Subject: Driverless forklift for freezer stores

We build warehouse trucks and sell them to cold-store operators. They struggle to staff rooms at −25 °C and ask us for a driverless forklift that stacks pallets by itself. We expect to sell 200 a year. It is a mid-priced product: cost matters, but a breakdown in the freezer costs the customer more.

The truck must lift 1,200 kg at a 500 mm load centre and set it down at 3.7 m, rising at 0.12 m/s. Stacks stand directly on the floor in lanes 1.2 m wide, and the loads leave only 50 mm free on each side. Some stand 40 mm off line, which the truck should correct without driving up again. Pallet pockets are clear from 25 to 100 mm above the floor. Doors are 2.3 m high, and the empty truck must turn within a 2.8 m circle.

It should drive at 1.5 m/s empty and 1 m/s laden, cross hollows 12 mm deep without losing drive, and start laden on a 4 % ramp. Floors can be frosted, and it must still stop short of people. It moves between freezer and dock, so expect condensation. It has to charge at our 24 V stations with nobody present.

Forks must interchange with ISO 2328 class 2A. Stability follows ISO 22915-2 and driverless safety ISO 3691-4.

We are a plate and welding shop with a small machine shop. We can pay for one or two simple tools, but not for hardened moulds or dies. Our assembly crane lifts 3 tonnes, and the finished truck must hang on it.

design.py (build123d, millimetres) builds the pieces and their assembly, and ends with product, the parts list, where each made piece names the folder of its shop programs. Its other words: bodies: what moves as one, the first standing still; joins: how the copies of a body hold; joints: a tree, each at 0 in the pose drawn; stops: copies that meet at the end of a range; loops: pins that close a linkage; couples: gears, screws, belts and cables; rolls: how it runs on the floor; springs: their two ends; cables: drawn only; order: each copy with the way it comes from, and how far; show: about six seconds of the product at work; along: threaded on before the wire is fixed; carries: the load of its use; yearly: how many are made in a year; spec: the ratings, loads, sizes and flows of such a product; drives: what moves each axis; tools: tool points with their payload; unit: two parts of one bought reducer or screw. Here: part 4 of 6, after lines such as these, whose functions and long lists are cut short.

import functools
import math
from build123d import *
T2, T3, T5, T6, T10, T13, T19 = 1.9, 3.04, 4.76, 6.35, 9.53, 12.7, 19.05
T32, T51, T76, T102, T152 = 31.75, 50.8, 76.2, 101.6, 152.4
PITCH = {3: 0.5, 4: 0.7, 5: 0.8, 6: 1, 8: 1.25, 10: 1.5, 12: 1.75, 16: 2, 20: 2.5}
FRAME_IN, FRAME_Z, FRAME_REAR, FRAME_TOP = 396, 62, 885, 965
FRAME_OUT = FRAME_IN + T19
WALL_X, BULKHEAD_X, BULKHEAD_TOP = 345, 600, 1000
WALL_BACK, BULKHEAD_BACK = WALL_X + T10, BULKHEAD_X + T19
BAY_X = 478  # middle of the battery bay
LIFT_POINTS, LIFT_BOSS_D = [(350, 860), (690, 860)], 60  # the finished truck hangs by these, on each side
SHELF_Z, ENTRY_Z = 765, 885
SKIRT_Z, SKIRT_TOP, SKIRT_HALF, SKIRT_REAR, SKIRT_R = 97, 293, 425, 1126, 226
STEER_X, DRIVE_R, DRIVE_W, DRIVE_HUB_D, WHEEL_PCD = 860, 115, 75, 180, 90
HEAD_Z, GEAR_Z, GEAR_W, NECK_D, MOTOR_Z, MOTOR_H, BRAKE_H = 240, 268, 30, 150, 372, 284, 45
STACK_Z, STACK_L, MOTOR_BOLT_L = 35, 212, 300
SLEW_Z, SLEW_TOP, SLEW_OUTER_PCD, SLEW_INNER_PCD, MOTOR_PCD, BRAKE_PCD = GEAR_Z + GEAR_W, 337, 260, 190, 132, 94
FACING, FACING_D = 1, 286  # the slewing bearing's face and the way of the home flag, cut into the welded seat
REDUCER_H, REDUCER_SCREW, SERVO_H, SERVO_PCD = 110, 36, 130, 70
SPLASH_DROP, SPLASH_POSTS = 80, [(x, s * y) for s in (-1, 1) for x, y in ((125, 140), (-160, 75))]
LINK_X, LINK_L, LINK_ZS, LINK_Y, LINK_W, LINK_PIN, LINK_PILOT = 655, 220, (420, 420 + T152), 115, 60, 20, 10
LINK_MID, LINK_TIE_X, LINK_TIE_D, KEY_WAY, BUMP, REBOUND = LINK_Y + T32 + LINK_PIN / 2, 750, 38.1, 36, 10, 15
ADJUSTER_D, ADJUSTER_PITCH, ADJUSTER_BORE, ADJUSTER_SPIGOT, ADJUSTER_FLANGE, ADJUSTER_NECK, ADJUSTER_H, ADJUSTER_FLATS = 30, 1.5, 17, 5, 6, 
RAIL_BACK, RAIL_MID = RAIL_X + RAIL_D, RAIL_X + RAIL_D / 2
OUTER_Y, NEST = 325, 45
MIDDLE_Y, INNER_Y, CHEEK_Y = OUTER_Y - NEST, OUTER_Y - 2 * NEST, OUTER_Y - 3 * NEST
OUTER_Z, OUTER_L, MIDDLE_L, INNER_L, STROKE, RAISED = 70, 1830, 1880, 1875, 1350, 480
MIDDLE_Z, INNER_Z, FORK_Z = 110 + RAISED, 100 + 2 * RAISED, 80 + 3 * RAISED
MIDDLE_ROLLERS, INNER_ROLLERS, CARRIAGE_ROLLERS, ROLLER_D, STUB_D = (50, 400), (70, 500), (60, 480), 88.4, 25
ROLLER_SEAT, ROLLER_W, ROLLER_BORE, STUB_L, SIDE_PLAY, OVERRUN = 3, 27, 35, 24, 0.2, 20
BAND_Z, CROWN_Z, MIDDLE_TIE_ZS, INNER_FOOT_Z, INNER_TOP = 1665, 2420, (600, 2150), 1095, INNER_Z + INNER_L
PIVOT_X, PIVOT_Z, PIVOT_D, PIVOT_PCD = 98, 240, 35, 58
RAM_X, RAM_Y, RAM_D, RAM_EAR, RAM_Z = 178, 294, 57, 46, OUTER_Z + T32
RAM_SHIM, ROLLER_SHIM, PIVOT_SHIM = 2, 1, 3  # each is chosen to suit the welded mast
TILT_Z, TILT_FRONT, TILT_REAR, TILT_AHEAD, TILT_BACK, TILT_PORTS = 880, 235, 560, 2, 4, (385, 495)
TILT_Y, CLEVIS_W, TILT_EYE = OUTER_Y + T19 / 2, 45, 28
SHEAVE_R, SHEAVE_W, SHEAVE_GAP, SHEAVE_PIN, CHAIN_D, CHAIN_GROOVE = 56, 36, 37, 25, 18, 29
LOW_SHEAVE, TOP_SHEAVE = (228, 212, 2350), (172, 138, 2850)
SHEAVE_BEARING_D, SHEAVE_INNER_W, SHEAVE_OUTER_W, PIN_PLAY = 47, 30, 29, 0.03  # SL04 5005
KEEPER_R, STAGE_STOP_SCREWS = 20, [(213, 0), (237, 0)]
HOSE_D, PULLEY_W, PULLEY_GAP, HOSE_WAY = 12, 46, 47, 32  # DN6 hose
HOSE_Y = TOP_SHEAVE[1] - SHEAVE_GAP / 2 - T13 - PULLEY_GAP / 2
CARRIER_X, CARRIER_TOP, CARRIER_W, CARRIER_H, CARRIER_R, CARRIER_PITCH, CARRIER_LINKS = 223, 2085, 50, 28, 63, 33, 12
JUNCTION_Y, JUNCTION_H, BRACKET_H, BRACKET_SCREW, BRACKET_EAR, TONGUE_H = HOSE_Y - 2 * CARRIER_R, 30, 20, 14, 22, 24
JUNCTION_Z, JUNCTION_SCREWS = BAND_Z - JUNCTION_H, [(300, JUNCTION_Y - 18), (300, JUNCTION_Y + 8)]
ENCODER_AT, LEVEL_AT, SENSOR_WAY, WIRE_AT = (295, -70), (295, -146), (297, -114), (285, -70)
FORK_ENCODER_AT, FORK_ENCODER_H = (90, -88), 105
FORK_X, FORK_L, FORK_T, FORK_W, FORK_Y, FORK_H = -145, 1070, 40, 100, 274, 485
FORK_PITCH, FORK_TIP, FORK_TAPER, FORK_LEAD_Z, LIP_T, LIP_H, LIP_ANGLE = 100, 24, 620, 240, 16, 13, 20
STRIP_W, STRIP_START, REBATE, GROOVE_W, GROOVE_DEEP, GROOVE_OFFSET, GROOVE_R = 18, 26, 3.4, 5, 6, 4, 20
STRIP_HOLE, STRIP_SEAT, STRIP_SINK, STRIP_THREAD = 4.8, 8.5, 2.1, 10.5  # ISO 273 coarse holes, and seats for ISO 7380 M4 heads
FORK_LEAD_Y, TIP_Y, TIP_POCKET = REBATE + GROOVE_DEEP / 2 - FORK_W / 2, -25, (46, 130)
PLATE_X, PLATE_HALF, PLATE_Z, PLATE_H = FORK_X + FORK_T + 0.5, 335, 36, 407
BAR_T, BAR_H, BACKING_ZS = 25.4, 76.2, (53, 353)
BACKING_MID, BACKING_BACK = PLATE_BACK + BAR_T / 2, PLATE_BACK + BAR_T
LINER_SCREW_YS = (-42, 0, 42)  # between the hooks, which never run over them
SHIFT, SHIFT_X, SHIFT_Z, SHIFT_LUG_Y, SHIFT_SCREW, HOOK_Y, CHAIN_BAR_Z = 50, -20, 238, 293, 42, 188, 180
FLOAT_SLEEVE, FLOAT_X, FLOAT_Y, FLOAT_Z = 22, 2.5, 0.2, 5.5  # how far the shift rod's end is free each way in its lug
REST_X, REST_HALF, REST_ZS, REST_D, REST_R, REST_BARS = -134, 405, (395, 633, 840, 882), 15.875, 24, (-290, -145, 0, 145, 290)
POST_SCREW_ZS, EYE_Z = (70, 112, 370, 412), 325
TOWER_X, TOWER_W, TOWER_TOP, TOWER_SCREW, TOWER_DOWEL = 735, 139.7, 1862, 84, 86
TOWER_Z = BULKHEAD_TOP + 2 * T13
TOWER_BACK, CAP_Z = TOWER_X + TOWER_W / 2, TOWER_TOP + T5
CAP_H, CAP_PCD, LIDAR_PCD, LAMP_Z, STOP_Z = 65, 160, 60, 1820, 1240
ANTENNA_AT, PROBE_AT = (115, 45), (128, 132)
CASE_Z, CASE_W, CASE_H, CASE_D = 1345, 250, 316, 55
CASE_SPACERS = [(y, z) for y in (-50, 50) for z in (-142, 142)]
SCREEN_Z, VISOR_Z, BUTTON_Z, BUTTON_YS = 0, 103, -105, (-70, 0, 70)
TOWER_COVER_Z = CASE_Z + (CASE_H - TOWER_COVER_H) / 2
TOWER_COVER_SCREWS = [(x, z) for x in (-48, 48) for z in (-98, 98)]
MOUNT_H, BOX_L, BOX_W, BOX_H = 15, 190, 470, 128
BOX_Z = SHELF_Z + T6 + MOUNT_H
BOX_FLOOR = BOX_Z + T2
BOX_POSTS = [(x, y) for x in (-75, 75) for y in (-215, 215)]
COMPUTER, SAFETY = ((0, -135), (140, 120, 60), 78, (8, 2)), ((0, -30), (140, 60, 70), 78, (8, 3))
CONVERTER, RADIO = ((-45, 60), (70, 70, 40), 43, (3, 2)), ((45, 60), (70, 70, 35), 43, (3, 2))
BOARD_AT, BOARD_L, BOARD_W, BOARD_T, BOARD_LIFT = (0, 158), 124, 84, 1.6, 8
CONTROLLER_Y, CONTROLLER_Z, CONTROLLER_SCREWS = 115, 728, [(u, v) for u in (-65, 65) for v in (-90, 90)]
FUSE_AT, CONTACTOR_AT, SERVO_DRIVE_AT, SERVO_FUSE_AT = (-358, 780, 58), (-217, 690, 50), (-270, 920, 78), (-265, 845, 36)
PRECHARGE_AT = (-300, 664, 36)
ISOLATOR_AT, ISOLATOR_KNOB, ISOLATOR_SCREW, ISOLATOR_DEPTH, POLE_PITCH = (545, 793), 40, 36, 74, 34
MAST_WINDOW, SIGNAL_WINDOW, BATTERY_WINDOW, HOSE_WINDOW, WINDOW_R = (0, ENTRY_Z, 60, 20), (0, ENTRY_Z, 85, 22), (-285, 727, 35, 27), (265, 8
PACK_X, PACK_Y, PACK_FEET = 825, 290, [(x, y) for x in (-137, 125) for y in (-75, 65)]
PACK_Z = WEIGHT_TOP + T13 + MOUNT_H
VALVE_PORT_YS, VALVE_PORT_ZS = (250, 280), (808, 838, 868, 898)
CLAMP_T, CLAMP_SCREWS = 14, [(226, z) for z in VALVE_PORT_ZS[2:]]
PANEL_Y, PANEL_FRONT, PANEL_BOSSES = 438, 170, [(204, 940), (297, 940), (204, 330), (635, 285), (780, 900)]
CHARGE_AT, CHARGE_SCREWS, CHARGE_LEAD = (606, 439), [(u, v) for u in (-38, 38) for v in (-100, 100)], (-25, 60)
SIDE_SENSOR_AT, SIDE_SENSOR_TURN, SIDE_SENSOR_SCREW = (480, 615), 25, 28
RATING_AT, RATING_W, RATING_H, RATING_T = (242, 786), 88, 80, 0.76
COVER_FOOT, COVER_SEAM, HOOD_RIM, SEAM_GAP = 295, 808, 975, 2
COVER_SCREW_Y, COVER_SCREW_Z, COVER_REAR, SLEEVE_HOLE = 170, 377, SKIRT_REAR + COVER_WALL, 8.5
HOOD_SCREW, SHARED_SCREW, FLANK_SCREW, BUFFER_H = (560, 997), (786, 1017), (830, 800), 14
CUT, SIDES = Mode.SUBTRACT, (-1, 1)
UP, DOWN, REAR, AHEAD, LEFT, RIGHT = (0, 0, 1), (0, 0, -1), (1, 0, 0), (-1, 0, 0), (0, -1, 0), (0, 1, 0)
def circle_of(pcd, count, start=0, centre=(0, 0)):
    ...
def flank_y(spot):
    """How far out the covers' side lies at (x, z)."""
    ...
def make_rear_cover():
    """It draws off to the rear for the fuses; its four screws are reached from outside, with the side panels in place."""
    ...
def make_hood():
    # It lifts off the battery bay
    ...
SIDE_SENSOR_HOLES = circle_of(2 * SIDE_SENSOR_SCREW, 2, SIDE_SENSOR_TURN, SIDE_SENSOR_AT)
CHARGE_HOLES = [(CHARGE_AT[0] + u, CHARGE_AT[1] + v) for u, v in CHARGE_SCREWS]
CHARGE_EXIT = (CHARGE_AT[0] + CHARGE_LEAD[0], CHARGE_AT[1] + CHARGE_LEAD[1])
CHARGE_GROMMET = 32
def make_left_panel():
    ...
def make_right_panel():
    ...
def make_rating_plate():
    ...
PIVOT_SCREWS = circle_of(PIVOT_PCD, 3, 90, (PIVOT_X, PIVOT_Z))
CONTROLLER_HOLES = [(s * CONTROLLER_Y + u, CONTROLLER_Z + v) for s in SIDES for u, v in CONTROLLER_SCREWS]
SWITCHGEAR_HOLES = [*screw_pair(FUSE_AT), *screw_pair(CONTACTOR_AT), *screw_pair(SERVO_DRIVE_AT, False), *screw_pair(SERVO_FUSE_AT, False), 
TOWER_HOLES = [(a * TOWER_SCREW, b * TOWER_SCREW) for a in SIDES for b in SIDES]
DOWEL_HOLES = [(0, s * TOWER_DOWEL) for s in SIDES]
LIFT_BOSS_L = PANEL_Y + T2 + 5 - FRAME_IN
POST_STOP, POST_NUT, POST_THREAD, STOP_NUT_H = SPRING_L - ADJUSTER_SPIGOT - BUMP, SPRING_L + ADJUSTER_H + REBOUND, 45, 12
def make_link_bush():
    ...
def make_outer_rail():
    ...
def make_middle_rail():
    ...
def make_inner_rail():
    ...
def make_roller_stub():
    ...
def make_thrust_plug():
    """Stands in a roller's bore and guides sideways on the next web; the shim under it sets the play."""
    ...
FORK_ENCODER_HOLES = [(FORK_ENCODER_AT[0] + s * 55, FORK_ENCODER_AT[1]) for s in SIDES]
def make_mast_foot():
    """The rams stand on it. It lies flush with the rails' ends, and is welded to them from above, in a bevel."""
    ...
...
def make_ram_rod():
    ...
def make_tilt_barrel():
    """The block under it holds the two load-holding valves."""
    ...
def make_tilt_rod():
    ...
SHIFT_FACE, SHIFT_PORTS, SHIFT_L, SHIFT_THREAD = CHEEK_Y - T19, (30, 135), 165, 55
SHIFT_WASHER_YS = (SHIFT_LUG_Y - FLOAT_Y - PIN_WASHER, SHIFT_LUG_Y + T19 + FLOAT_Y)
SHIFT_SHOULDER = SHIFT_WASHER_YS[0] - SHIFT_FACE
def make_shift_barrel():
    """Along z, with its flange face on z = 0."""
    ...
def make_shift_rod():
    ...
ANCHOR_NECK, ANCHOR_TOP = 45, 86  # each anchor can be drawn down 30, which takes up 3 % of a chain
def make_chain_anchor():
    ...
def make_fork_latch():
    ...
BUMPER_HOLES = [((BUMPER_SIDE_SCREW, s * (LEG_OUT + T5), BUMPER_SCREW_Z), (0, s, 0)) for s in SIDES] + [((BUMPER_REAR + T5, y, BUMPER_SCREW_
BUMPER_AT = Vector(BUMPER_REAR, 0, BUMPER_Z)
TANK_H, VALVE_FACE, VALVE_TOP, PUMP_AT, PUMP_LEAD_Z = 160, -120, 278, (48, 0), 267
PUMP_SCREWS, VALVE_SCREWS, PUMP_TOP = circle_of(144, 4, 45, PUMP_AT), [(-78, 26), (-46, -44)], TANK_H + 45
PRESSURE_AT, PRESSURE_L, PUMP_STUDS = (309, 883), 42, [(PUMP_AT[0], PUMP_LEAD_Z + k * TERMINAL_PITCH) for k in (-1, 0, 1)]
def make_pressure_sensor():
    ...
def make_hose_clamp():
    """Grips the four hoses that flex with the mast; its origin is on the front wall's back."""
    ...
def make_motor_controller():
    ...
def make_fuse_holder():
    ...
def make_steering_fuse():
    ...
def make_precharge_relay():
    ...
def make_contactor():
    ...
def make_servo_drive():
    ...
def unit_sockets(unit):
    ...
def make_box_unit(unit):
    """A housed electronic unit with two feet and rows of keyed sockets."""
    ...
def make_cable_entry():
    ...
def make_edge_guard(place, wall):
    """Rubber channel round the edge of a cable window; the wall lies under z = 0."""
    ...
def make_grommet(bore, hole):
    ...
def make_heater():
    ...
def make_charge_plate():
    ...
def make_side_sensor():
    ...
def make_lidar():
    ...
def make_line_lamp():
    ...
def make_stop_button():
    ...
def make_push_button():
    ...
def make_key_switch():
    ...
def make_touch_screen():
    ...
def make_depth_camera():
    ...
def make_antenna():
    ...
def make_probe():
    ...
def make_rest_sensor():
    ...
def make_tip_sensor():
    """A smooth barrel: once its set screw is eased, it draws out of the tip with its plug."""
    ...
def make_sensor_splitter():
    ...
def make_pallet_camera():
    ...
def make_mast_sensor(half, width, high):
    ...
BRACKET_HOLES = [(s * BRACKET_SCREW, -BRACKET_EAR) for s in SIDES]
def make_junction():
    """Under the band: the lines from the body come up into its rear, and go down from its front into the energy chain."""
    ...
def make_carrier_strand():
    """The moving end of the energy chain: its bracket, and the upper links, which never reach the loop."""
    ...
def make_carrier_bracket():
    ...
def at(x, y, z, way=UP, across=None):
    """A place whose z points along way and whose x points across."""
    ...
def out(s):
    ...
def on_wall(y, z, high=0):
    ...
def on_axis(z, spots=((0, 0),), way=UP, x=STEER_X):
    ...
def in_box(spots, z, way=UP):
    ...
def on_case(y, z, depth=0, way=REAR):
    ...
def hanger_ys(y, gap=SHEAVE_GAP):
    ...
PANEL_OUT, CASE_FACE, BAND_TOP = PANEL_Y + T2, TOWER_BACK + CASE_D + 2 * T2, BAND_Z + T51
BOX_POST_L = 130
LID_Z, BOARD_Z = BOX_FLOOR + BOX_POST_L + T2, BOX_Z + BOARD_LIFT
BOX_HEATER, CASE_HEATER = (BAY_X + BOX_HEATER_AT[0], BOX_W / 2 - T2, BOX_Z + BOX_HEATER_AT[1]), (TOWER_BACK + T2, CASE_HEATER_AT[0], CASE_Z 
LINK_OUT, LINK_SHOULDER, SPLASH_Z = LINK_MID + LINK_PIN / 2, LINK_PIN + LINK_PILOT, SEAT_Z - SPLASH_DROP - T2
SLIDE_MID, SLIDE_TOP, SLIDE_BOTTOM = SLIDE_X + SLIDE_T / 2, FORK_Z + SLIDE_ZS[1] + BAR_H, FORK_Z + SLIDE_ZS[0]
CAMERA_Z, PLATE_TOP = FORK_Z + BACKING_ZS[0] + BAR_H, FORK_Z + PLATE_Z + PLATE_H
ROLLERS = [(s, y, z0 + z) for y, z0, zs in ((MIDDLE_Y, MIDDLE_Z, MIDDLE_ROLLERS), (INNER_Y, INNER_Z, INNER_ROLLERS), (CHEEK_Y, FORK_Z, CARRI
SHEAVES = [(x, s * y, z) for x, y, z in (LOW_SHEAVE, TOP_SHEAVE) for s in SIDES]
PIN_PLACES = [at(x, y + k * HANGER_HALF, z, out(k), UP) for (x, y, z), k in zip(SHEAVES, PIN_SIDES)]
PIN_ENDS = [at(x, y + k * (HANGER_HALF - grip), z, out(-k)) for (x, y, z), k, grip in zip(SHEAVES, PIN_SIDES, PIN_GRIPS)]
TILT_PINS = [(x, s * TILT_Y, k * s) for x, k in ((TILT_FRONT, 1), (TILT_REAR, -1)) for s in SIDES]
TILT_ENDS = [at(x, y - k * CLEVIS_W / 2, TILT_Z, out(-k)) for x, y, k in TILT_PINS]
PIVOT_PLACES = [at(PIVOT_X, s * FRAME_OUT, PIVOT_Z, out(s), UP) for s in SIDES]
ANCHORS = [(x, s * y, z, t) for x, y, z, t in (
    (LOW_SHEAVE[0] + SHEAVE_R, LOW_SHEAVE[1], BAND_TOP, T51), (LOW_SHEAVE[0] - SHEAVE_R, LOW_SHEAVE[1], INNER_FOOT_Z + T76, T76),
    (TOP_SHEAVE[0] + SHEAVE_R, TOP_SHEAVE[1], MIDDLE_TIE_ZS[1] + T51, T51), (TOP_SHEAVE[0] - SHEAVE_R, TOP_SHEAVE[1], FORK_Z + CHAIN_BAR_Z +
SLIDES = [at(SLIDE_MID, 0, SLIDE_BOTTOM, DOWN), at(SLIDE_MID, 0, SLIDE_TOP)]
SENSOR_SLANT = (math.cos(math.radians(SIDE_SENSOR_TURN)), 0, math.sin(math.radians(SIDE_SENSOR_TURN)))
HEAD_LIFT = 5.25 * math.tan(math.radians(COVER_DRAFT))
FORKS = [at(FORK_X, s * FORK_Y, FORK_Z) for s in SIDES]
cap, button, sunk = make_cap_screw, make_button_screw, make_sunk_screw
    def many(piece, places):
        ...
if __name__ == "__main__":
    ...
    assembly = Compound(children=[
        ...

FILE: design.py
        *many(cap(6, 70), [at(PACK_X + x, PACK_Y + y, PACK_Z + PUMP_TOP + 10) for x, y in PUMP_SCREWS]),  # Pump screw
        *many(cap(6, 130), [at(PACK_X + x, PACK_Y + y, PACK_Z + VALVE_TOP) for x, y in VALVE_SCREWS]),  # Valve screw
        at(PACK_X + VALVE_FACE + 8, *PRESSURE_AT, AHEAD) * make_pressure_sensor(),  # Pressure sensor-1
        *many(cap(6, 12), [at(PACK_X + x, PACK_Y + y, PACK_Z + 5) for x, y in PACK_FEET]),  # Pack screw
        Location((WALL_BACK, 0, VALVE_PORT_ZS[2])) * make_hose_clamp(),  # Hose clamp-1
        *many(cap(6, 25), [at(WALL_BACK + CLAMP_T, y, z, REAR) for y, z in CLAMP_SCREWS]),  # Clamp screw
        *many(make_motor_controller(), [on_wall(s * CONTROLLER_Y, CONTROLLER_Z) for s in SIDES]),  # Motor controller
        *many(cap(6, 25), [on_wall(y, z, 12) for y, z in CONTROLLER_HOLES]),  # Controller screw
        on_wall(*FUSE_AT[:2]) * make_fuse_holder(),  # Main fuse-1
        on_wall(*CONTACTOR_AT[:2]) * make_contactor(),  # Contactor-1
        on_wall(*SERVO_DRIVE_AT[:2]) * make_servo_drive(),  # Steering drive-1
        on_wall(*SERVO_FUSE_AT[:2]) * make_steering_fuse(),  # Steering fuse-1
        on_wall(*PRECHARGE_AT[:2]) * make_precharge_relay(),  # Precharge relay-1
        *many(cap(6, 16), [on_wall(y, z, 6) for y, z in SWITCHGEAR_HOLES]),  # Switchgear screw
        on_wall(*SIGNAL_WINDOW[:2]) * make_edge_guard(SIGNAL_WINDOW, T19),  # Signal window guard-1
        on_wall(*BATTERY_WINDOW[:2]) * make_edge_guard(BATTERY_WINDOW, T19),  # Battery window guard-1
        on_wall(*HOSE_WINDOW[:2]) * make_edge_guard(HOSE_WINDOW, T19),  # Hose window guard-1
        at(WALL_X, *MAST_WINDOW[:2], AHEAD) * make_edge_guard(MAST_WINDOW, T10),  # Mast window guard-1
        Location((BAY_X, 0, BOX_Z)) * make_control_box(),  # Control box-1
        *many(make_cable_entry(), [at(BAY_X + s * BOX_L / 2, 0, ENTRY_Z, (s, 0, 0)) for s in SIDES]),  # Cable entry
        *many(make_box_unit(COMPUTER), in_box([COMPUTER[0]], BOX_FLOOR)),  # Computer
        *many(make_box_unit(SAFETY), in_box([SAFETY[0]], BOX_FLOOR)),  # Safety controller
        *many(make_box_unit(CONVERTER), in_box([CONVERTER[0]], BOX_FLOOR)),  # Converter
        *many(make_box_unit(RADIO), in_box([RADIO[0]], BOX_FLOOR)),  # Radio
        *many(make_clinch_nut(), in_box(UNIT_HOLES, BOX_Z, DOWN)),  # Unit nut
        *many(cap(4, 8), in_box(UNIT_HOLES, BOX_FLOOR + 3)),  # Unit screw
        *many(make_washer(3, 4.2, BOARD_LIFT), in_box(STANDOFF_HOLES, BOX_Z)),  # Standoff
        *many(make_valve_board(), in_box([BOARD_AT], BOARD_Z)),  # Valve board
        *many(cap(3, 6), in_box(STANDOFF_HOLES, BOARD_Z + BOARD_T)),  # Board screw
        *many(make_heater(), [at(*BOX_HEATER, LEFT), at(*CASE_HEATER, REAR)]),  # Heater
        *many(make_hex_spacer(6, 10, BOX_POST_L, 10), in_box(BOX_POSTS, BOX_FLOOR)),  # Box post
        at(BAY_X, 0, LID_Z, DOWN) * make_box_lid(),  # Box lid-1
        at(BAY_X, 0, LID_Z - T2, DOWN) * make_lid_gasket(),  # Lid gasket-1
        *many(make_washer(6.4, 12, 1.6), in_box(BOX_POSTS, LID_Z)),  # Lid washer
        *many(button(6, 12), in_box(BOX_POSTS, LID_Z + 1.6)),  # Lid screw

        *many(make_outer_rail(), [at(RAIL_MID, s * OUTER_Y, OUTER_Z, UP, (-s, 0, 0)) for s in SIDES]),  # Outer rail
        Location((RAM_X, 0, OUTER_Z)) * make_mast_foot(),  # Mast foot-1
        Location((RAM_X, 0, BAND_Z)) * make_mast_band(),  # Mast band-1
        *many(make_band_gusset(), [at(RAIL_BACK, s * (OUTER_Y + T13 / 2), BAND_TOP) for s in SIDES]),  # Band gusset
        *many(make_tilt_lug(), [at(TILT_FRONT, s * (OUTER_Y + T19 / 2), TILT_Z) for s in SIDES]),  # Tilt lug
        *many(make_pivot_boss(), [at(PIVOT_X, s * OUTER_Y, PIVOT_Z, out(s)) for s in SIDES]),  # Pivot boss
        *many(make_pivot_bush(), [at(PIVOT_X, s * PIVOT_FACE, PIVOT_Z, out(-s)) for s in SIDES]),  # Pivot bush
        *many(make_washer(35.1, 45, PIVOT_SHIM), [at(PIVOT_X, s * FRAME_IN, PIVOT_Z, out(-s)) for s in SIDES]),  # Pivot shim
        *many(make_pivot_pin(), PIVOT_PLACES),  # Pivot pin
        *many(make_grease_nipple(), [place * Pos(Z=PIVOT_HEAD) for place in PIVOT_PLACES]),  # Pivot nipple
        *many(cap(8, 25), [at(x, s * (FRAME_OUT + PIVOT_HEAD), z, out(s)) for s in SIDES for x, z in PIVOT_SCREWS]),  # Pivot screw
        *many(make_tilt_barrel(), [at(TILT_REAR, s * TILT_Y, TILT_Z) for s in SIDES]),  # Tilt barrel
        *many(make_tilt_rod(), [at(TILT_FRONT, s * TILT_Y, TILT_Z) for s in SIDES]),  # Tilt rod
        *many(make_link_bush(), [at(x, y, TILT_Z, RIGHT) for x, y, _ in TILT_PINS]),  # Link bush
        *many(make_shoulder_screw(CLEVIS_W), [at(x, y + k * CLEVIS_W / 2, TILT_Z, out(k)) for x, y, k in TILT_PINS]),  # Tilt screw
        *many(make_washer(17, 30, 3), TILT_ENDS),  # Tilt washer
        *many(make_nut(16), [place * Pos(Z=3) for place in TILT_ENDS]),  # Tilt nut
        *many(make_ram_barrel(), [at(RAM_X, s * RAM_Y, RAM_Z) for s in SIDES]),  # Lift barrel
        *many(make_ram_rod(), [at(RAM_X, s * RAM_Y, CROWN_Z) for s in SIDES]),  # Lift rod
        *many(cap(12, 55), [at(RAM_X, s * RAM_Y, OUTER_Z, DOWN) for s in SIDES]),  # Ram foot screw
        *many(make_washer(10.5, 20, RAM_SHIM), [at(RAM_X + RAM_EAR, s * RAM_Y, BAND_TOP) for s in SIDES]),  # Ram shim
        *many(cap(10, 25), [at(RAM_X + RAM_EAR, s * RAM_Y, BAND_TOP + RAM_SHIM + 10) for s in SIDES]),  # Ram ear screw
        *many(cap(12, 75), [at(RAM_X, s * RAM_Y, CROWN_Z + T51) for s in SIDES]),  # Ram head screw
        Location((*ENCODER_AT, BAND_TOP)) * make_mast_sensor(33, 60, 62),  # Height encoder-1
        Location((*LEVEL_AT, BAND_TOP)) * make_mast_sensor(25, 36, 30),  # Inclinometer-1
        Location((*FORK_ENCODER_AT, RAM_Z)) * make_mast_sensor(55, 70, FORK_ENCODER_H),  # Fork encoder-1
        *many(cap(5, 12), [at(x, y, z + 4) for z, spots in ((BAND_TOP, ENCODER_HOLES + LEVEL_HOLES), (RAM_Z, FORK_ENCODER_HOLES)) for x, y in spots]),  # Mast sensor screw
        Location((CARRIER_X, JUNCTION_Y, JUNCTION_Z)) * make_junction(),  # Hose junction-1
        *many(cap(8, 45), [at(x, y, JUNCTION_Z, DOWN) for x, y in JUNCTION_SCREWS]),  # Junction screw
        Location((CARRIER_X, JUNCTION_Y, JUNCTION_Z)) * make_carrier_bracket(),  # Carrier bracket-1
        *many(cap(5, 12), [at(CARRIER_X + x, JUNCTION_Y + y, JUNCTION_Z - 4, DOWN) for x, y in BRACKET_HOLES]),  # Bracket screw

        *many(make_middle_rail(), [at(RAIL_MID, s * MIDDLE_Y, MIDDLE_Z, UP, (-s, 0, 0)) for s in SIDES]),  # Middle rail
        *many(make_inner_rail(), [at(RAIL_MID, s * INNER_Y, INNER_Z, UP, (-s, 0, 0)) for s in SIDES]),  # Inner rail
        *many(make_middle_tie(), [at(LOW_SHEAVE[0], 0, z) for z in MIDDLE_TIE_ZS]),  # Middle tie
        Location((RAM_X, 0, CROWN_Z)) * make_middle_crown(),  # Middle crown-1
        *many(cap(5, 10), [at(*WIRE_AT, CROWN_Z, DOWN), at(*FORK_ENCODER_AT, FORK_Z + CHAIN_BAR_Z, DOWN)]),  # Wire screw
        Location((LOW_SHEAVE[0], 0, MIDDLE_TIE_ZS[1])) * make_stage_stop(),  # Stage stop-1
        *many(cap(10, 70), [at(x, y, MIDDLE_TIE_ZS[1] + T51) for x, y in STAGE_STOP_SCREWS]),  # Stage stop screw
        *many(make_low_hanger(), [at(x, y, z) for x, mid, z in SHEAVES[:2] for y in hanger_ys(mid)]),  # Low hanger
        Location((CARRIER_X, HOSE_Y, TROUGH_Z)) * make_carrier_trough(),  # Carrier trough-1
        Location((CARRIER_X, HOSE_Y, CARRIER_TOP)) * make_carrier_strand(),  # Carrier strand-1
        *many(cap(5, 8), [at(CARRIER_X + x, HOSE_Y + CARRIER_H / 2 + T2, z, RIGHT) for x, z in TONGUE_SCREWS]),  # Strand screw
        Location((RAIL_BACK, 0, INNER_FOOT_Z)) * make_inner_foot(),  # Inner foot-1
        Location((RAIL_BACK, 0, INNER_TOP)) * make_inner_crown(),  # Inner crown-1
        *many(make_top_hanger(), [at(TOP_SHEAVE[0], y, TOP_SHEAVE[2]) for y in (*hanger_ys(-TOP_SHEAVE[1]), hanger_ys(HOSE_Y, PULLEY_GAP)[0], *hanger_ys(TOP_SHEAVE[1]))]),  # Top hanger
        *many(make_roller_stub(), [at(RAIL_MID, s * y, z, out(s)) for s, y, z in ROLLERS]),  # Roller stub
        *many(make_washer(22, 32, ROLLER_SHIM), [at(RAIL_MID, s * (y + STUB_L), z, out(s)) for s, y, z in ROLLERS]),  # Roller shim
        *many(make_thrust_plug(), [at(RAIL_MID, s * (y + STUB_L + ROLLER_SHIM), z, out(s)) for s, y, z in ROLLERS]),  # Thrust plug
        *many(make_roller_inner(), [at(RAIL_MID, s * y, z, out(s)) for s, y, z in ROLLERS]),  # Roller inner ring
        *many(make_roller(), [at(RAIL_MID, s * y, z, out(s)) for s, y, z in ROLLERS]),  # Roller
        *many(make_sheave(), [at(*p, RIGHT) for p in SHEAVES]),  # Sheave
        *many(make_sheave_bearing_inner(), [at(*p, RIGHT) for p in SHEAVES]),  # Sheave bearing inner
        *many(make_sheave_bearing_outer(), [at(*p, RIGHT) for p in SHEAVES]),  # Sheave bearing outer
        *many(make_circlip(), [at(x, y + SHEAVE_OUTER_W / 2, z, RIGHT) for x, y, z in SHEAVES]),  # Sheave circlip
        *many(make_washer(SHEAVE_PIN + 0.1, 35, (SHEAVE_GAP - SHEAVE_INNER_W) / 2), [at(x, y + s * SHEAVE_INNER_W / 2, z, out(s)) for x, y, z in SHEAVES for s in SIDES]),  # Sheave spacer
        at(TOP_SHEAVE[0], HOSE_Y, TOP_SHEAVE[2], RIGHT) * make_hose_pulley(),  # Hose pulley-1
        *many(make_sheave_pin(), PIN_PLACES[:3]),  # Sheave pin
        PIN_PLACES[3] * make_long_sheave_pin(),  # Long sheave pin-1
        *many(button(6, 16), [place * Pos(KEEPER_R, 0, PIN_HEAD) for place in PIN_PLACES]),  # Keeper screw

        *many(make_washer(17, 40, PIN_WASHER), PIN_ENDS),  # Sheave washer
        *many(make_nut(16, True), [place * Pos(Z=PIN_WASHER) for place in PIN_ENDS]),  # Sheave nut
        *many(make_chain_anchor(), [at(x, y, z) for x, y, z, _ in ANCHORS]),  # Chain anchor
        *many(make_nut(16), [at(x, y, z, UP, RIGHT) for x, y, z, _ in ANCHORS]),  # Anchor locknut
        *many(make_nut(16), [at(x, y, z - t, DOWN, RIGHT) for x, y, z, t in ANCHORS]),  # Anchor nut

        *many(make_carriage_cheek(), [at(RAIL_MID, s * (CHEEK_Y - T19 / 2), FORK_Z + CARRIAGE_ROLLERS[0]) for s in SIDES]),  # Carriage cheek
        Location((RAIL_MID, 0, FORK_Z + CHAIN_BAR_Z)) * make_chain_bar(),  # Chain bar-1
        *many(make_slide_bar(), SLIDES),  # Slide bar
        *many(make_slide_liner(), SLIDES),  # Slide liner
        *many(sunk(5, 16), [place * Pos(0, y, LINER_T) for place in SLIDES for y in LINER_SCREW_YS]),  # Liner screw
        at(SHIFT_X, SHIFT_FACE, FORK_Z + SHIFT_Z, RIGHT, UP) * make_shift_barrel(),  # Shift barrel-1
        at(SHIFT_X, SHIFT_FACE, FORK_Z + SHIFT_Z, RIGHT, UP) * make_shift_rod(),  # Shift rod-1
        *many(cap(10, 30), [at(SHIFT_X, SHIFT_FACE - 12, FORK_Z + SHIFT_Z + s * SHIFT_SCREW, LEFT) for s in SIDES]),  # Shift screw
        *many(make_washer(17, 40, PIN_WASHER), [at(SHIFT_X, y, FORK_Z + SHIFT_Z, RIGHT) for y in SHIFT_WASHER_YS]),  # Shift washer
        at(SHIFT_X, SHIFT_LUG_Y - FLOAT_Y, FORK_Z + SHIFT_Z, RIGHT) * make_washer(16.2, FLOAT_SLEEVE, T19 + 2 * FLOAT_Y),  # Shift sleeve-1
        at(SHIFT_X, SHIFT_WASHER_YS[1] + PIN_WASHER, FORK_Z + SHIFT_Z, RIGHT) * make_nut(16, True),  # Shift nut-1
        at(PLATE_X, 0, FORK_Z + PLATE_Z, REAR) * make_fork_plate(),  # Fork plate-1
        *many(make_backing_bar(), [at(BACKING_MID, 0, FORK_Z + z) for z in BACKING_ZS]),  # Backing bar
        *many(make_shift_hook(), [at(BACKING_BACK, s * HOOK_Y, z, way) for z, way in ((SLIDE_TOP + LINER_T + 0.05, UP), (SLIDE_BOTTOM - LINER_T - 1, DOWN)) for s in SIDES]),  # Shift hook
        Location((SHIFT_X, SHIFT_LUG_Y + T19 / 2, FORK_Z + SHIFT_Z)) * make_shift_lug(),  # Shift lug-1
        *many(make_fork(), FORKS),  # Fork
        *many(make_fork_strip(), [place * Pos(Y=REBATE - FORK_W / 2) for place in FORKS]),  # Fork strip
        *many(button(4, 10), [place * at(x, REBATE - T3 + STRIP_SINK - FORK_W / 2, z, LEFT) for place in FORKS for x, z in STRIP_SCREWS]),  # Strip screw
        *many(make_tip_sensor(), [place * at(TIP_SEAT - FORK_L, TIP_Y, -FORK_TIP / 2, AHEAD) for place in FORKS]),  # Tip sensor
        *many(make_set_screw(5, TIP_SCREW_L), [place * at(TIP_SCREW[0], TIP_Y - 6 - TIP_SCREW_L, TIP_SCREW[1], LEFT) for place in FORKS]),  # Tip screw
        *many(make_fork_latch(), [at(FORK_X + LATCH_X, s * FORK_Y, PLATE_TOP + FORK_HOOK_H) for s in SIDES]),  # Fork latch
        Location((BACKING_MID, 0, CAMERA_Z)) * make_pallet_camera(),  # Pallet camera-1
        *many(cap(5, 12), [at(BACKING_MID, s * CAMERA_SCREW, CAMERA_Z + 4) for s in SIDES]),  # Camera screw
        Location((BACKING_MID, SPLITTER_Y, CAMERA_Z)) * make_sensor_splitter(),  # Sensor splitter-1
        *many(cap(5, 12), [at(BACKING_MID, SPLITTER_Y + s * SPLITTER_SCREW, CAMERA_Z + 4) for s in SIDES]),  # Splitter screw
        *many(make_backrest_post(), [at(BACKING_MID, s * (PLATE_HALF + T13 / 2), FORK_Z + PLATE_Z) for s in SIDES]),  # Backrest post
        Location((REST_X, 0, FORK_Z + REST_ZS[0])) * make_backrest_hoop(),  # Backrest hoop-1
        at(REST_X, 0, FORK_Z + REST_ZS[1], RIGHT) * make_backrest_rail(),  # Backrest rail-1
        *many(make_backrest_bar(), [at(REST_X, y, FORK_Z + (REST_ZS[1] + REST_ZS[3]) / 2) for y in REST_BARS]),  # Backrest bar
        at(REST_X + (REST_BAR_D + REST_WIRE_D) / 2, 0, FORK_Z + REST_ZS[2], RIGHT) * make_backrest_wire(),  # Backrest wire-1
        *many(cap(10, 30), [at(BACKING_MID, s * HOOP_START, FORK_Z + z, out(s)) for s in SIDES for z in POST_SCREW_ZS]),  # Backrest screw
        *many(make_rest_sensor(), [at(BACKING_MID, s * HOOP_START, FORK_Z + EYE_Z, out(s)) for s in SIDES]),  # Load sensor

        Location((TOWER_X, 0, BULKHEAD_TOP + T13)) * make_tower_flange(),  # Tower flange-1
        Location((TOWER_X, 0, TOWER_Z)) * make_tower_tube(),  # Tower tube-1
        Location((TOWER_X, 0, TOWER_TOP)) * make_tower_head(),  # Tower head-1
        *many(make_dowel(), on_axis(BULKHEAD_TOP + 0.5, DOWEL_HOLES, x=TOWER_X)),  # Tower dowel
        *many(cap(10, 25), on_axis(TOWER_Z, TOWER_HOLES, x=TOWER_X)),  # Tower screw
        Location((TOWER_X, 0, CAP_Z)) * make_lidar_cap(),  # Lidar cap-1
        *many(cap(5, 50), on_axis(CAP_Z + CAP_LAND, CAP_SCREWS, x=TOWER_X)),  # Cap screw
        *many(make_tower_cover(), [at(TOWER_X, s * TOWER_W / 2, TOWER_COVER_Z, out(s)) for s in SIDES]),  # Tower cover
        *many(button(4, 10), [at(TOWER_X + x, s * (TOWER_W / 2 + T3), TOWER_COVER_Z + z, out(s)) for s in SIDES for x, z in TOWER_COVER_SCREWS]),  # Tower cover screw
        Location((TOWER_X, 0, CAP_Z + CAP_H)) * make_lidar(),  # Lidar-1
        *many(cap(4, 16), on_axis(CAP_Z + CAP_H - 8, circle_of(LIDAR_PCD, 3), DOWN, TOWER_X)),  # Lidar screw
        *many(make_line_lamp(), [*(at(TOWER_X, s * TOWER_W / 2, LAMP_Z, out(s)) for s in SIDES), at(TOWER_BACK, 0, LAMP_Z, REAR)]),  # Line lamp
        *many(make_antenna(), on_axis(CAP_Z, [ANTENNA_AT], x=TOWER_X)),  # Antenna
        *many(make_probe(), on_axis(TOWER_TOP, [PROBE_AT], DOWN, TOWER_X)),  # Climate probe
        *many(make_stop_button(), [*(at(TOWER_X, s * TOWER_W / 2, STOP_Z, out(s)) for s in SIDES), on_case(BUTTON_YS[2], BUTTON_Z)]),  # Stop button
        Location((TOWER_BACK, 0, CASE_Z)) * make_case_back(),  # Case back-1
        at(TOWER_BACK + T2, 0, CASE_Z, REAR) * make_case_gasket(),  # Case gasket-1
        *many(make_hex_spacer(5, 8, CASE_D, 8), [at(TOWER_BACK + T2, y, CASE_Z + z, REAR) for y, z in CASE_SPACERS]),  # Case spacer
        at(CASE_FACE, 0, CASE_Z, AHEAD, LEFT) * make_panel_case(),  # Panel case-1
        *many(button(5, 10), [on_case(y, z) for y, z in CASE_SPACERS]),  # Case screw
        on_case(0, SCREEN_Z) * make_touch_screen(),  # Touch screen-1
        on_case(0, VISOR_Z) * make_depth_camera(),  # Rear camera-1
        *many(cap(4, 8), [on_case(y, z, T2, AHEAD) for y, z in SCREEN_SCREWS + VISOR_SCREWS]),  # Screen screw
        on_case(BUTTON_YS[1], BUTTON_Z) * make_push_button(),  # Reset button-1
        on_case(BUTTON_YS[0], BUTTON_Z) * make_key_switch(),  # Key switch-1
        *many(make_nut(22), [on_case(y, BUTTON_Z, T2, AHEAD) for y in BUTTON_YS]),  # Button nut

        *many(make_rubber_mount(BUFFER_H, 10), [at(x, s * FRAME_OUT, z, out(s)) for s in SIDES for x, z in (HOOD_SCREW, SHARED_SCREW, FLANK_SCREW)]),  # Cover buffer
        Location((COVER_SEAM, 0, HOOD_RIM)) * make_hood(),  # Hood-1
        Location((COVER_SEAM, 0, COVER_FOOT)) * make_rear_cover(),  # Rear cover-1
        *many(button(6, 12), [at(HOOD_SCREW[0], s * (flank_y(HOOD_SCREW) + HEAD_LIFT), HOOD_SCREW[1], out(s)) for s in SIDES]),  # Flank screw
        *many(make_cover_sleeve(), [at(COVER_REAR, s * COVER_SCREW_Y, COVER_SCREW_Z, REAR) for s in SIDES]),  # Cover sleeve
        *many(button(6, 12), [at(COVER_REAR + 1, s * COVER_SCREW_Y, COVER_SCREW_Z, REAR) for s in SIDES]),  # Cover screw
        *many(make_washer(6.4, 14, 5), [at(x, s * PANEL_Y, z, out(-s)) for s in SIDES for x, z in (SHARED_SCREW, FLANK_SCREW)]),  # Panel spacer
        Location((PANEL_FRONT, -PANEL_Y, SKIRT_TOP)) * make_left_panel(),  # Left panel-1
        Location((PANEL_FRONT, PANEL_Y, SKIRT_TOP)) * make_right_panel(),  # Right panel-1
        *many(button(6, 16), [at(x, s * PANEL_OUT, z, out(s)) for s in SIDES for x, z in (*PANEL_BOSSES, SHARED_SCREW, FLANK_SCREW)]),  # Panel screw
        *many(make_lifting_plug(), [at(x, s * (FRAME_IN + LIFT_BOSS_L), z, out(s)) for s in SIDES for x, z in LIFT_POINTS]),  # Lifting plug
        at(RATING_AT[0], -PANEL_OUT, RATING_AT[1], LEFT) * make_rating_plate(),  # Rating plate-1
        at(CHARGE_AT[0], -PANEL_OUT, CHARGE_AT[1], LEFT) * make_charge_plate(),  # Charging plate-1
        at(CHARGE_EXIT[0], -PANEL_Y, CHARGE_EXIT[1], LEFT) * make_grommet(26, CHARGE_GROMMET),  # Charge grommet-1
        *many(make_clinch_nut(), [at(x, -PANEL_Y, z, RIGHT) for x, z in CHARGE_HOLES]),  # Clinch nut
        *many(button(4, 20), [at(x, -PANEL_OUT - 14, z, LEFT) for x, z in CHARGE_HOLES]),  # Charging screw
        *many(make_side_sensor(), [at(SIDE_SENSOR_AT[0], s * PANEL_OUT, SIDE_SENSOR_AT[1], out(s), tuple(Vector(SENSOR_SLANT) * -s)) for s in SIDES]),  # Side sensor
        *many(cap(5, 10), [at(x, s * PANEL_Y, z, out(-s)) for s in SIDES for x, z in SIDE_SENSOR_HOLES]),  # Side sensor screw
    ])


# ---------------------------------------------------------------- product

def nos(name, first, last=None):
    """The copies from first to last; with one number, so many copies."""
    return [f"{name}-{k}" for k in (range(first, last + 1) if last else range(1, first + 1))]


def ones(*names):
    return [f"{name}-1" for name in names]


def made(material, finish, *names):
    return {name: {"folder": name.lower().replace(" ", "_"), "material": material, "finish": finish} for name in names}


def thread(d, start, end, male=False, pitch=None):
    return {"male": male, "d": d, "pitch": pitch or PITCH[d], "from": list(start), "to": list(end)}


def tapped(d, spots, z0, z1):
    return [thread(d, (*p, z0), (*p, z1)) for p in spots]


def stud(d, z0, z1, pitch=None):
    return [thread(d, (0, 0, z0), (0, 0, z1), True, pitch)]


def buy(what, finish, grams, threads=(), material=None):
    return {"bought": what, "finish": finish, "grams": grams, **({"threads": list(threads)} if threads else {}), **({"material": material} if material else {})}


def put(copies, way=UP, travel=100, **more):
    return {"put": [copies] if isinstance(copies, str) else list(copies), "from": list(way), "travel": travel, **more}


def moved_in(copies, *path):
    return {"put": [copies] if isinstance(copies, str) else list(copies), "path": [list(p) for p in path]}


def first(*copies):
    return {"put": list(copies)}


def group(name, *steps):
    return {"group": name, "steps": list(steps)}


def both(name, count=2, travel=100, inward=False, start=1):
    """Two steps: the left half of the copies from the left, the right half from the right."""
    half = count // 2
    return [put(nos(name, start + k * half, start + (k + 1) * half - 1), out(-s if inward else s), travel) for k, s in enumerate(SIDES)]


def joined(kind, piece, others):
    return [[piece, other, kind] for other in others]


def paired(kind, these, those):
    return [[a, b, kind] for a, b in zip(these, those)]


def hinge(name, on, moves, place, axis, **more):
    return {"name": name, "type": "hinge", "on": on, "moves": moves, "at": list(place), "axis": list(axis), **more}


def slide(name, on, moves, place, axis, low, high):
    return {"name": name, "type": "slide", "on": on, "moves": moves, "at": list(place), "axis": list(axis), "range": [low, high]}


def lead(d, finish, *way, radius=None):
    """A cable along straight runs with round bends; a body's name carries the points after it."""
    body, marks = "frame", []
    for step in way:
        if isinstance(step, str):
            body = step
        else:
            marks.append((body, Vector(step)))
    runs = [(b - a).normalized() for (_, a), (_, b) in zip(marks, marks[1:])]
    through = [(*marks[0], runs[0])]
    for (body, corner), before, after in zip(marks[1:], runs, runs[1:]):
        turn = math.radians(before.get_angle(after))
        back = (radius or 3.2 * d) * math.tan(turn / 2)
        for point, run in ((corner - before * back, before), (corner + after * back, after)):
            if (point - through[-1][1]).dot(through[-1][2]) > 0.5:
                through.append((body, point, run))
    if (marks[-1][1] - through[-1][1]).dot(runs[-1]) > 0.5:
        through.append((*marks[-1], runs[-1]))
    return {"d": d, "finish": finish, "through": [[body, [round(c, 2) for c in point], [round(c, 4) for c in run]] for body, point, run in through]}


def over_sheave(d, finish, centre, radius, start, carrier, end):
    """Up the rear of a sheave, over it and down its front."""
    x, y, z = centre
    return {"d": d, "finish": finish, "through": [*start, [carrier, [x + radius, y, z], list(UP)], [carrier, [x, y, z + radius], list(AHEAD)], [carrier, [x - radius, y, z], list(DOWN)], *end]}


def post(place, spot, high):
    """A terminal of a unit on the bulkhead."""
    return (BULKHEAD_BACK + high, place[0] + spot[0], place[1] + spot[1])


def bridge(a, b, x):
    """From one terminal on the bulkhead out to x and back to another."""
    return [a, (x, *a[1:]), (x, *b[1:]), b]


def socket(unit, k):
    if unit is BOARD_AT:
        return (BAY_X + BOARD_AT[0] + BOARD_PLUGS[k][0], BOARD_AT[1] + BOARD_PLUGS[k][1], BOARD_Z + BOARD_T)
    u, v = unit_sockets(unit)[k]
    return (BAY_X + unit[0][0] + u, unit[0][1] + v, BOX_FLOOR + unit[1][2] + 6)


def jumper(a, b):
    return lead(4, SIGNAL_LEAD, a, (*a[:2], ENTRY_Z + 12), (*b[:2], ENTRY_Z + 12), b)


def from_box(unit, k, y, s=1):
    """From a socket in the control box to its rear (1) or front (-1) cable entry."""
    start = socket(unit, k)
    return [start, (*start[:2], ENTRY_Z), (BAY_X + s * (BOX_L / 2 - 12), y, ENTRY_Z)]


def up_tower(unit, k, y, x, z, y_up=None):
    y_up = y if y_up is None else y_up
    return [*from_box(unit, k, y), (650, y, ENTRY_Z), (x, y_up, ENTRY_Z), (x, y_up, z)]


def down_left(k, y, x, z):
    """From the safety controller round the top counterweights, to the left rear corner."""
    return [*from_box(SAFETY, k, y), (x, y, ENTRY_Z), (x, -387, ENTRY_Z - 60), (x, -387, z), (985, -387, z)]


def valve(column, row):
    return (PACK_X + VALVE_FACE, VALVE_PORT_YS[column], VALVE_PORT_ZS[row])


PRESSURE = 18  # N/mm2, the setting of the relief valve
S355, S235, BLACK, BLUE, GREY, STEEL, CASE = "structural steel S355", "mild steel S235", "#1d1e21 paint", "#74c2f0 plastic", "dark grey paint", "steel", "black plastic"
POWER_LEAD, RETURN_LEAD, MOTOR_LEAD, SIGNAL_LEAD, HOSE, CHAIN = "red rubber", "black rubber", "orange rubber", "dark grey plastic", "black rubber", "blackened steel"
PACK, GEARBOX, REDUCER = "hydraulic power pack 24 V 3 kW 180 bar, 6.5 l tank, filter, relief, poppet and proportional valves", "vertical helical-bevel drive gearbox 24:1, IP65", "planetary reducer 80 mm 40:1"
MOTOR, SERVO, BRAKE = "AC traction motor 24 V 2 kW 3000 rpm, top speed 3400 rpm", "servo motor 24 V 400 W 3000 rpm with two-channel absolute encoder", "spring-applied brake 24 V 20 N m"
RAM, TILTER = "single-acting lift cylinder 45/35 x 1350 with burst valve", "double-acting hydraulic cylinder 50/25 x 67 with load-holding valves, clevis foot and threaded rod clevis"
SHIFTER = "double-acting hydraulic cylinder 50/25 x 100 with position sensor"
CASTER, SLEWING, ROLLER, BEARING = "twin-wheel swivel caster 130 x 2 x 55, polyurethane, 1400 kg", "sealed four-point slewing bearing 160 x 286", "sealed double-row mast guide bearing 35 x 88.4 x 27", "ball bearing 6208-2RS"
SHEAVE_BEARING = "sealed full-complement roller bearing SL04 5005-PP, 25 x 47 x 30, low-temperature grease"
BOARD_PLUGS = [(-42, -30), (-14, -30), (20, -30), (-20, 30), (36, 30), (10, 30)]
SIDE_NAMES, PAYLOAD, LOAD_CENTRE = ("left", "right"), 1200, 500
LINK_NAMES = ["lower link", "upper link"]
LINK_BUMP, LINK_REBOUND = math.degrees(math.asin(BUMP / LINK_L)), -math.degrees(math.asin(REBOUND / LINK_L))
LOWEST, HIGHEST = -RAISED, STROKE - RAISED
TRACTION, PUMP = (-CONTROLLER_Y, CONTROLLER_Z), (CONTROLLER_Y, CONTROLLER_Z)
STAGES = ["middle stage"] * 4 + ["inner stage"] * 4 + ["carriage"] * 4
HOSE_X = 270
# two hoses and two cables go to the carriage: each one's place in a round bundle, and its lane in the energy chain and on the hose pulley
BUNDLE, LANES = [(-8, 0), (0, -9), (0, 9), (8, 0)], (-13, -3.5, 3.5, 13)

# All screws of the drive unit, the mast and the carriage are set with medium-strength thread locker.
SCREWS = {
    "ISO4762 M3x6": ["Board screw"], "ISO4762 M4x8": ["Unit screw", "Screen screw"], "ISO4762 M4x10": ["Encoder screw"], "ISO4762 M4x16": ["Servo screw", "Lidar screw"],
    "ISO4762 M5x8": ["Strand screw"], "ISO4762 M6x30": ["Isolator screw"], "ISO4026 M5x16": ["Tip screw"],
    "ISO4762 M5x10": ["Side sensor screw", "Wire screw"], "ISO4762 M5x12": ["Bumper screw", "Mast sensor screw", "Camera screw", "Splitter screw", "Bracket screw"], "ISO4762 M5x16": ["Scanner screw"],
    "ISO4762 M5x25": ["Beam screw"], "ISO4762 M5x50": ["Cap screw"], "ISO4762 M10x16": ["Battery stop screw"], "ISO4762 M10x70": ["Stage stop screw"],
    "ISO4762 M5x55": ["Brake screw"], "ISO4762 M6x12": ["Splash screw", "Pack screw"], "ISO4762 M6x16": ["Pinion screw", "Switchgear screw"], "ISO4762 M6x25": ["Reducer screw", "Controller screw", "Clamp screw"],
    "ISO4762 M6x70": ["Pump screw"], "ISO4762 M6x130": ["Valve screw"], "ISO4762 M8x25": ["Pivot screw", "Stop lug screw"], "ISO4762 M8x45": ["Seat screw", "Slewing screw", "Junction screw"],
    "ISO4762 M10x25": ["Caster screw", "Battery screw", "Ram ear screw", "Tower screw"], "ISO4762 M10x30": ["Backrest screw", "Shift screw"],
    "ISO4762 M10x50": ["Gearbox screw"], "ISO4762 M12x30": ["Wheel screw"], "ISO4762 M12x55": ["Ram foot screw"], "ISO4762 M12x75": ["Ram head screw"],
    "CLINCH M4": ["Clinch nut", "Unit nut"], "ISO7380 M4x10": ["Tower cover screw", "Strip screw"], "ISO7380 M4x20": ["Charging screw"], "ISO7380 M5x10": ["Case screw"], "ISO7380 M6x12": ["Hatch screw", "Lid screw", "Flank screw", "Cover screw"],
    "ISO7380 M6x16": ["Panel screw", "Keeper screw"], "ISO10642 M5x16": ["Liner screw", "Runner screw"], "ISO10642 M12x180": ["Tray bolt"], "ISO4032 M16": ["Anchor nut", "Anchor locknut"], "ISO4032 M20": ["Tie nut", "Deck nut"],
    "ISO7040 M12": ["Post nut"], "ISO7040 M16": ["Sheave nut", "Shift nut"], "NYLON M6": ["Lid washer"], "ISO7089 M10": ["Ram shim"], "ISO7089 M16": ["Tilt washer"], "ISO7089 M20": ["Tie washer"],
    "ROD M20x370": ["Top rod"], "ROD M20x500": ["Tie rod"], "ROD M20x790": ["Long tie rod"], "ISO2338 8x24": ["Tower dowel", "Seat dowel"], "STANDOFF M3x8": ["Standoff"]}

PIECES = {
    **made(S355, BLACK, "Side plate", "Leg plate", "Front wall", "Bulkhead", "Floor plate", "Deck", "Link bracket", "Spring lug", "Tower shelf", "Shelf gusset", "Tilt boss", "Stub axle",
           "Seat plate", "Seat cheek", "Spring post", "Link", "Link tie", "Outer rail", "Middle rail", "Inner rail", "Mast foot", "Mast band", "Band gusset", "Tilt lug", "Pivot boss", "Middle tie", "Middle crown",
           "Low hanger", "Inner foot", "Inner crown", "Top hanger", "Roller stub", "Carriage cheek", "Chain bar", "Slide bar", "Fork plate", "Backing bar", "Shift hook", "Shift lug",
           "Stop post", "Stop lug", "Stage stop", "Scanner beam", "Lifting boss"),
    **made(S235, BLACK, "Wheel guard", "Control shelf", "Scanner plate", "Skirt", "Bumper rail", "Panel boss", "Hatch", "Rear counterweight", "Front counterweight", "Battery tray", "Pump tray",
           "Backrest post", "Backrest hoop", "Backrest rail", "Backrest bar", "Backrest wire", "Tower flange", "Tower tube", "Tower head", "Tower cover", "Lower counterweight", "Top counterweight", "Fork strip"),
    **made("steel DC01", BLACK, "Left panel", "Right panel", "Panel case", "Case back", "Scanner bay", "Splash plate", "Caster shim", "Carrier trough"),
    **made("steel DC01", "light grey paint", "Control box", "Box lid"),
    **made("steel C45", BLACK, "Load hub", "Drive hub", "Sheave"),
    **made("steel C45", CHAIN, "Bearing spacer"),
    **made("steel C45", "zinc steel", "Hub cap", "Spring adjuster"),
    **made("alloy steel 42CrMo4", CHAIN, "Ring gear", "Pinion"),
    **made("alloy steel 42CrMo4", "zinc steel", "Sheave pin", "Long sheave pin"),
    **made("alloy steel 42CrMo4", BLACK, "Pivot pin"),
    **made("aluminium 5052-H32", "aluminium", "Rating plate"),
    **made("aluminium 6061-T6", GREY, "Lidar cap"),
    **made("acetal (POM)", CASE, "Slide liner", "Hose pulley", "Battery runner", "Thrust plug"),
    **made("ABS", BLUE, "Rear cover", "Hood"),
    **made("spring steel", BLACK, "Spring"),
    **made("foam", "black foam", "Lid gasket", "Case gasket"),
    **made("FR4", "green plastic", "Valve board"),
    **{name: {"bought": size} for size, names in SCREWS.items() for name in names},
    **{name: buy(f"stainless hexagon socket shoulder screw 20 x {length}, M16, ISO 7379, hardened and ground", STEEL, grams, stud(16, -length, -length - 22), "stainless steel 420")
       for name, length, grams in (("Link screw", LINK_SHOULDER, 175), ("Tilt screw", CLEVIS_W, 210))},
    "Tilt nut": buy("all-metal locknut M16, ISO 7042", "zinc steel", 35, tapped(16, [(0, 0)], 0, 14.8)),
    "Link bush": buy("self-lubricating PTFE-lined bronze bush 20 x 23 x 15, ISO 3547", "bronze", 12),
    **{name: buy("thick washer 17 x 40 x 6, DIN 7349", "zinc steel", 48) for name in ("Sheave washer", "Shift washer")},
    "Shift sleeve": buy("spacer sleeve 16.2 x 22 x 19.45", "zinc steel", 27),
    "Sheave bearing inner": buy(SHEAVE_BEARING, STEEL, 100), "Sheave bearing outer": buy(SHEAVE_BEARING, STEEL, 140),
    "Sheave circlip": {**buy("circlip 47 x 1.75, DIN 472", CHAIN, 6, material="spring steel"), "flexible": True},
    "Sheave spacer": buy("spacer ring 25 x 35 x 3.5", "zinc steel", 13),
    "Droop nut": buy("hexagon flange nut M12, ISO 4161", "zinc steel", 20, tapped(12, [(0, 0)], 0, STOP_NUT_H)),
    "Adjuster locknut": buy("KM6 locknut M30 x 1.5", "zinc steel", 43, [thread(ADJUSTER_D, (0, 0, 0), (0, 0, 7), pitch=ADJUSTER_PITCH)]),
    "Roller shim": buy("shim ring 22 x 32 x 1, DIN 988", STEEL, 3), "Pivot shim": buy("shim ring 35 x 45 x 3, DIN 988", STEEL, 15),
    "Pivot bush": buy("spherical plain bearing GE35ES-2RS, 35 x 55 x 25", STEEL, 230),
    "Fork": buy("forged sensor fork arm 100 x 40 x 1070, ISO 2328 class 2A, 1000 kg at 500 mm, with milled cable groove", BLACK, 42500,
                [*tapped(12, [(LATCH_X, 0)], PLATE_Z + PLATE_H + FORK_HOOK_H, PLATE_Z + PLATE_H), thread(5, *((TIP_SCREW[0], y, TIP_SCREW[1]) for y in (-FORK_W / 2, TIP_Y - 6))),
                 *(thread(4, *((x, REBATE + deep - FORK_W / 2, z) for deep in (0, STRIP_THREAD))) for x, z in STRIP_SCREWS)]),
    "Motor screw": buy(f"motor tie bolt M8 x {MOTOR_BOLT_L}", CHAIN, 124, stud(8, 28 - MOTOR_BOLT_L, -MOTOR_BOLT_L)),
    "Pinion washer": buy("shaft end washer 6.6 x 26 x 2", "zinc steel", 8),
    "Axle locknut": buy("KM8 self-locking locknut M40 x 1.5", STEEL, 85, [thread(40, (0, 0, 0), (0, 0, 9), pitch=1.5)]),
    "Button nut": buy("panel nut M22 x 1", CASE, 4, [thread(22, (0, 0, 0), (0, 0, 5), pitch=1)]),
    "Box post": buy("hexagon spacer M6 x 130", "zinc steel", 85, stud(6, 0, -10) + tapped(6, [(0, 0)], BOX_POST_L, BOX_POST_L - 14)),
    "Splash post": buy("hexagon spacer M6 x 80", "zinc steel", 52, stud(6, 0, -10) + tapped(6, [(0, 0)], SPLASH_DROP, SPLASH_DROP - 14)),
    "Home spacer": buy("spacer ring 8.4 x 14 x 5", "zinc steel", 4),
    "Lifting plug": buy("plastic screw plug M20 x 16", CASE, 9, stud(20, 0, -16)),
    **{name: buy("grease nipple DIN 71412 A M6", "zinc steel", 3, stud(6, 0, -5.5)) for name in ("Pivot nipple", "Sheave nipple")},
    "Case spacer": buy("hexagon spacer M5 x 55", "zinc steel", 22, stud(5, 0, -8) + tapped(5, [(0, 0)], CASE_D, CASE_D - 14)),
    "Rubber mount": buy("rubber mount 20 x 15, M6", HOSE, 14, stud(6, 0, -6) + tapped(6, [(0, 0)], MOUNT_H, MOUNT_H - 10), "rubber NR"),
    "Cover buffer": buy("rubber mount 20 x 14, M6", HOSE, 14, stud(6, 0, -10) + tapped(6, [(0, 0)], BUFFER_H, BUFFER_H - 10), "rubber NR"),
    "Cover sleeve": buy("flanged compression limiter 6.4 x 8 x 3.5", "zinc steel", 1.5), "Runner sleeve": buy("compression limiter 10.5 x 17.9 x 6.35", "zinc steel", 8),
    "Panel spacer": buy("rubber washer 6.4 x 14 x 5", HOSE, 1, material="rubber EPDM"),
    "Grommet": buy("grommet 6 x 10", HOSE, 1, material="rubber EPDM"), "Charge grommet": buy("grommet 26 x 32", HOSE, 3, material="rubber EPDM"),
    "Cable entry": buy("multi-cable grommet 160 x 20 with strain relief", HOSE, 12, material="rubber EPDM"),
    **{f"{name} window guard": buy(f"rubber edge grommet {2 * place[2]} x {2 * place[3]}", HOSE, 20, material="rubber EPDM")
       for name, place in (("Signal", SIGNAL_WINDOW), ("Battery", BATTERY_WINDOW), ("Hose", HOSE_WINDOW), ("Mast", MAST_WINDOW))},
    "Bumper": buy("safety switch edge 54 x 37 on an aluminium carrier", HOSE, 3800, [thread(5, Vector(p) - BUMPER_AT, Vector(p) - BUMPER_AT + Vector(w) * 10) for p, w in BUMPER_HOLES], "rubber EPDM"),
    "Load tyre": buy("press-on polyurethane tyre 210 x 85 x 170", "#3a4044 plastic", 2600),
    "Drive tyre": buy("press-on polyurethane tyre 230 x 75 x 180", "#3a4044 plastic", 2800),
    "Wheel bearing inner": buy(BEARING, STEEL, 130), "Wheel bearing outer": buy(BEARING, STEEL, 240),
    "Caster plate": buy(CASTER, "zinc steel", 1900), "Caster fork": buy(CASTER, "zinc steel", 2400), "Caster wheel": buy(CASTER, "#3a4044 plastic", 2400),
    "Slewing inner ring": buy(SLEWING, STEEL, 5400, tapped(8, circle_of(SLEW_INNER_PCD, 6), SLEW_H, 4)), "Slewing outer ring": buy(SLEWING, STEEL, 6300),

    "Gearbox housing": buy(GEARBOX, GREY, 22500, tapped(8, circle_of(MOTOR_PCD, 4, 45), MOTOR_Z, MOTOR_Z - 24)),
    "Gearbox output": buy(GEARBOX, STEEL, 4900, tapped(12, circle_of(WHEEL_PCD, 5), 12, 30)), "Gearbox input": buy(GEARBOX, STEEL, 950), "Gearbox layshaft": buy(GEARBOX, STEEL, 1300),
    "Drive stator": buy(MOTOR, "aluminium", 16500, tapped(5, circle_of(BRAKE_PCD, 3, 60), MOTOR_H, MOTOR_H - 14)), "Drive rotor": buy(MOTOR, STEEL, 9800),
    "Brake magnet": buy(BRAKE, GREY, 2300, tapped(4, DRIVE_ENCODER_SCREWS, BRAKE_H, BRAKE_H - 10)), "Brake disc": buy(BRAKE, STEEL, 250),
    "Drive encoder": buy("hollow-shaft safety encoder 24 V, 1024 pulses, two outputs", CASE, 120),
    "Reducer housing": buy(REDUCER, "aluminium", 1900, tapped(4, circle_of(SERVO_PCD, 4, 45), REDUCER_H, REDUCER_H - 12)),
    "Reducer output": buy(REDUCER, STEEL, 1000, tapped(6, [(0, 0)], SHAFT_END, SHAFT_END + 18)), "Reducer input": buy(REDUCER, STEEL, 200),
    "Steering stator": buy(SERVO, BLACK, 1000), "Steering rotor": buy(SERVO, STEEL, 450), "Steering encoder": buy(SERVO, CASE, 120),
    "Home switch": buy("inductive switch M12 x 1 with locknut, 2 mm, 24 V", STEEL, 30, stud(12, 0, FACING - T19, 1)),
    "Roller inner ring": buy(ROLLER, STEEL, 330), "Roller": buy(ROLLER, STEEL, 570),
    "Lift barrel": buy(RAM, BLACK, 13000, tapped(12, [(0, 0)], 0, 28)), "Lift rod": buy(RAM, "#3c3f44 paint", 14500, tapped(12, [(0, 0)], 0, -30)),
    "Tilt barrel": buy(TILTER, BLACK, 3900), "Tilt rod": buy(TILTER, "chrome", 1300),
    "Shift barrel": buy(SHIFTER, BLACK, 2300), "Shift rod": buy(SHIFTER, "chrome", 1100, stud(16, SHIFT_SHOULDER, SHIFT_SHOULDER + SHIFT_THREAD)),
    "Chain anchor": buy("leaf chain anchor M16 for BL634 chain", CHAIN, 400, stud(16, ANCHOR_NECK, -100)),
    "Fork latch": buy("long spring index plunger M12, 8 mm pin", CHAIN, 60, stud(12, 0, -34)),
    "Hose clamp": buy("split strain relief clamp for four hoses", CASE, 95, material="PP"),
    "Hose junction": buy("hose and cable junction block, DN6", BLACK, 420, tapped(5, BRACKET_HOLES, 0, 12)),
    "Carrier strand": buy("energy chain 40 x 21 inside, R63, 47 links, with its moving bracket and strain relief", CASE, 950,
                          [thread(5, *((x, CARRIER_H / 2 - deep, z - CARRIER_TOP) for deep in (0, 7))) for x, z in TONGUE_SCREWS]),
    "Carrier bracket": buy("fixed end bracket for the energy chain", CASE, 25),
    "Battery plug": buy("battery connector SBX 350, 350 A, with auxiliary contacts and handle", "#c0281e plastic", 450),
    "Isolator": buy("battery isolator switch 24 V 500 A, breaks under load, lockable", "#c0281e plastic", 520, tapped(6, circle_of(2 * ISOLATOR_SCREW, 2), 0, -12)),
    "Oil tank": buy(PACK, BLACK, 10000, tapped(6, PUMP_SCREWS + VALVE_SCREWS, TANK_H, TANK_H - 18)),
    "Valve block": buy(PACK, "aluminium", 4700, [thread(12, *((VALVE_FACE + x, PRESSURE_AT[0] - PACK_Y, PRESSURE_AT[1] - PACK_Z) for x in (8, 22)), pitch=1.5)]),
    "Pressure sensor": buy("two-channel pressure sensor 250 bar, 24 V, M12 x 1.5", STEEL, 60, stud(12, 0, -12, 1.5)), "Pump block": buy(PACK, "aluminium", 3500), "Pump motor": buy(PACK, BLACK, 11000),
    "Battery": buy("heated LiFePO4 battery 24 V 280 Ah with protection, thermistors, CAN, fuse, SBX 350 socket and pilot-switched charge socket, ballasted steel case", GREY, 190000),
    "Motor controller": buy("AC motor controller 24 V 250 A with safe torque off and CAN", CASE, 1800),
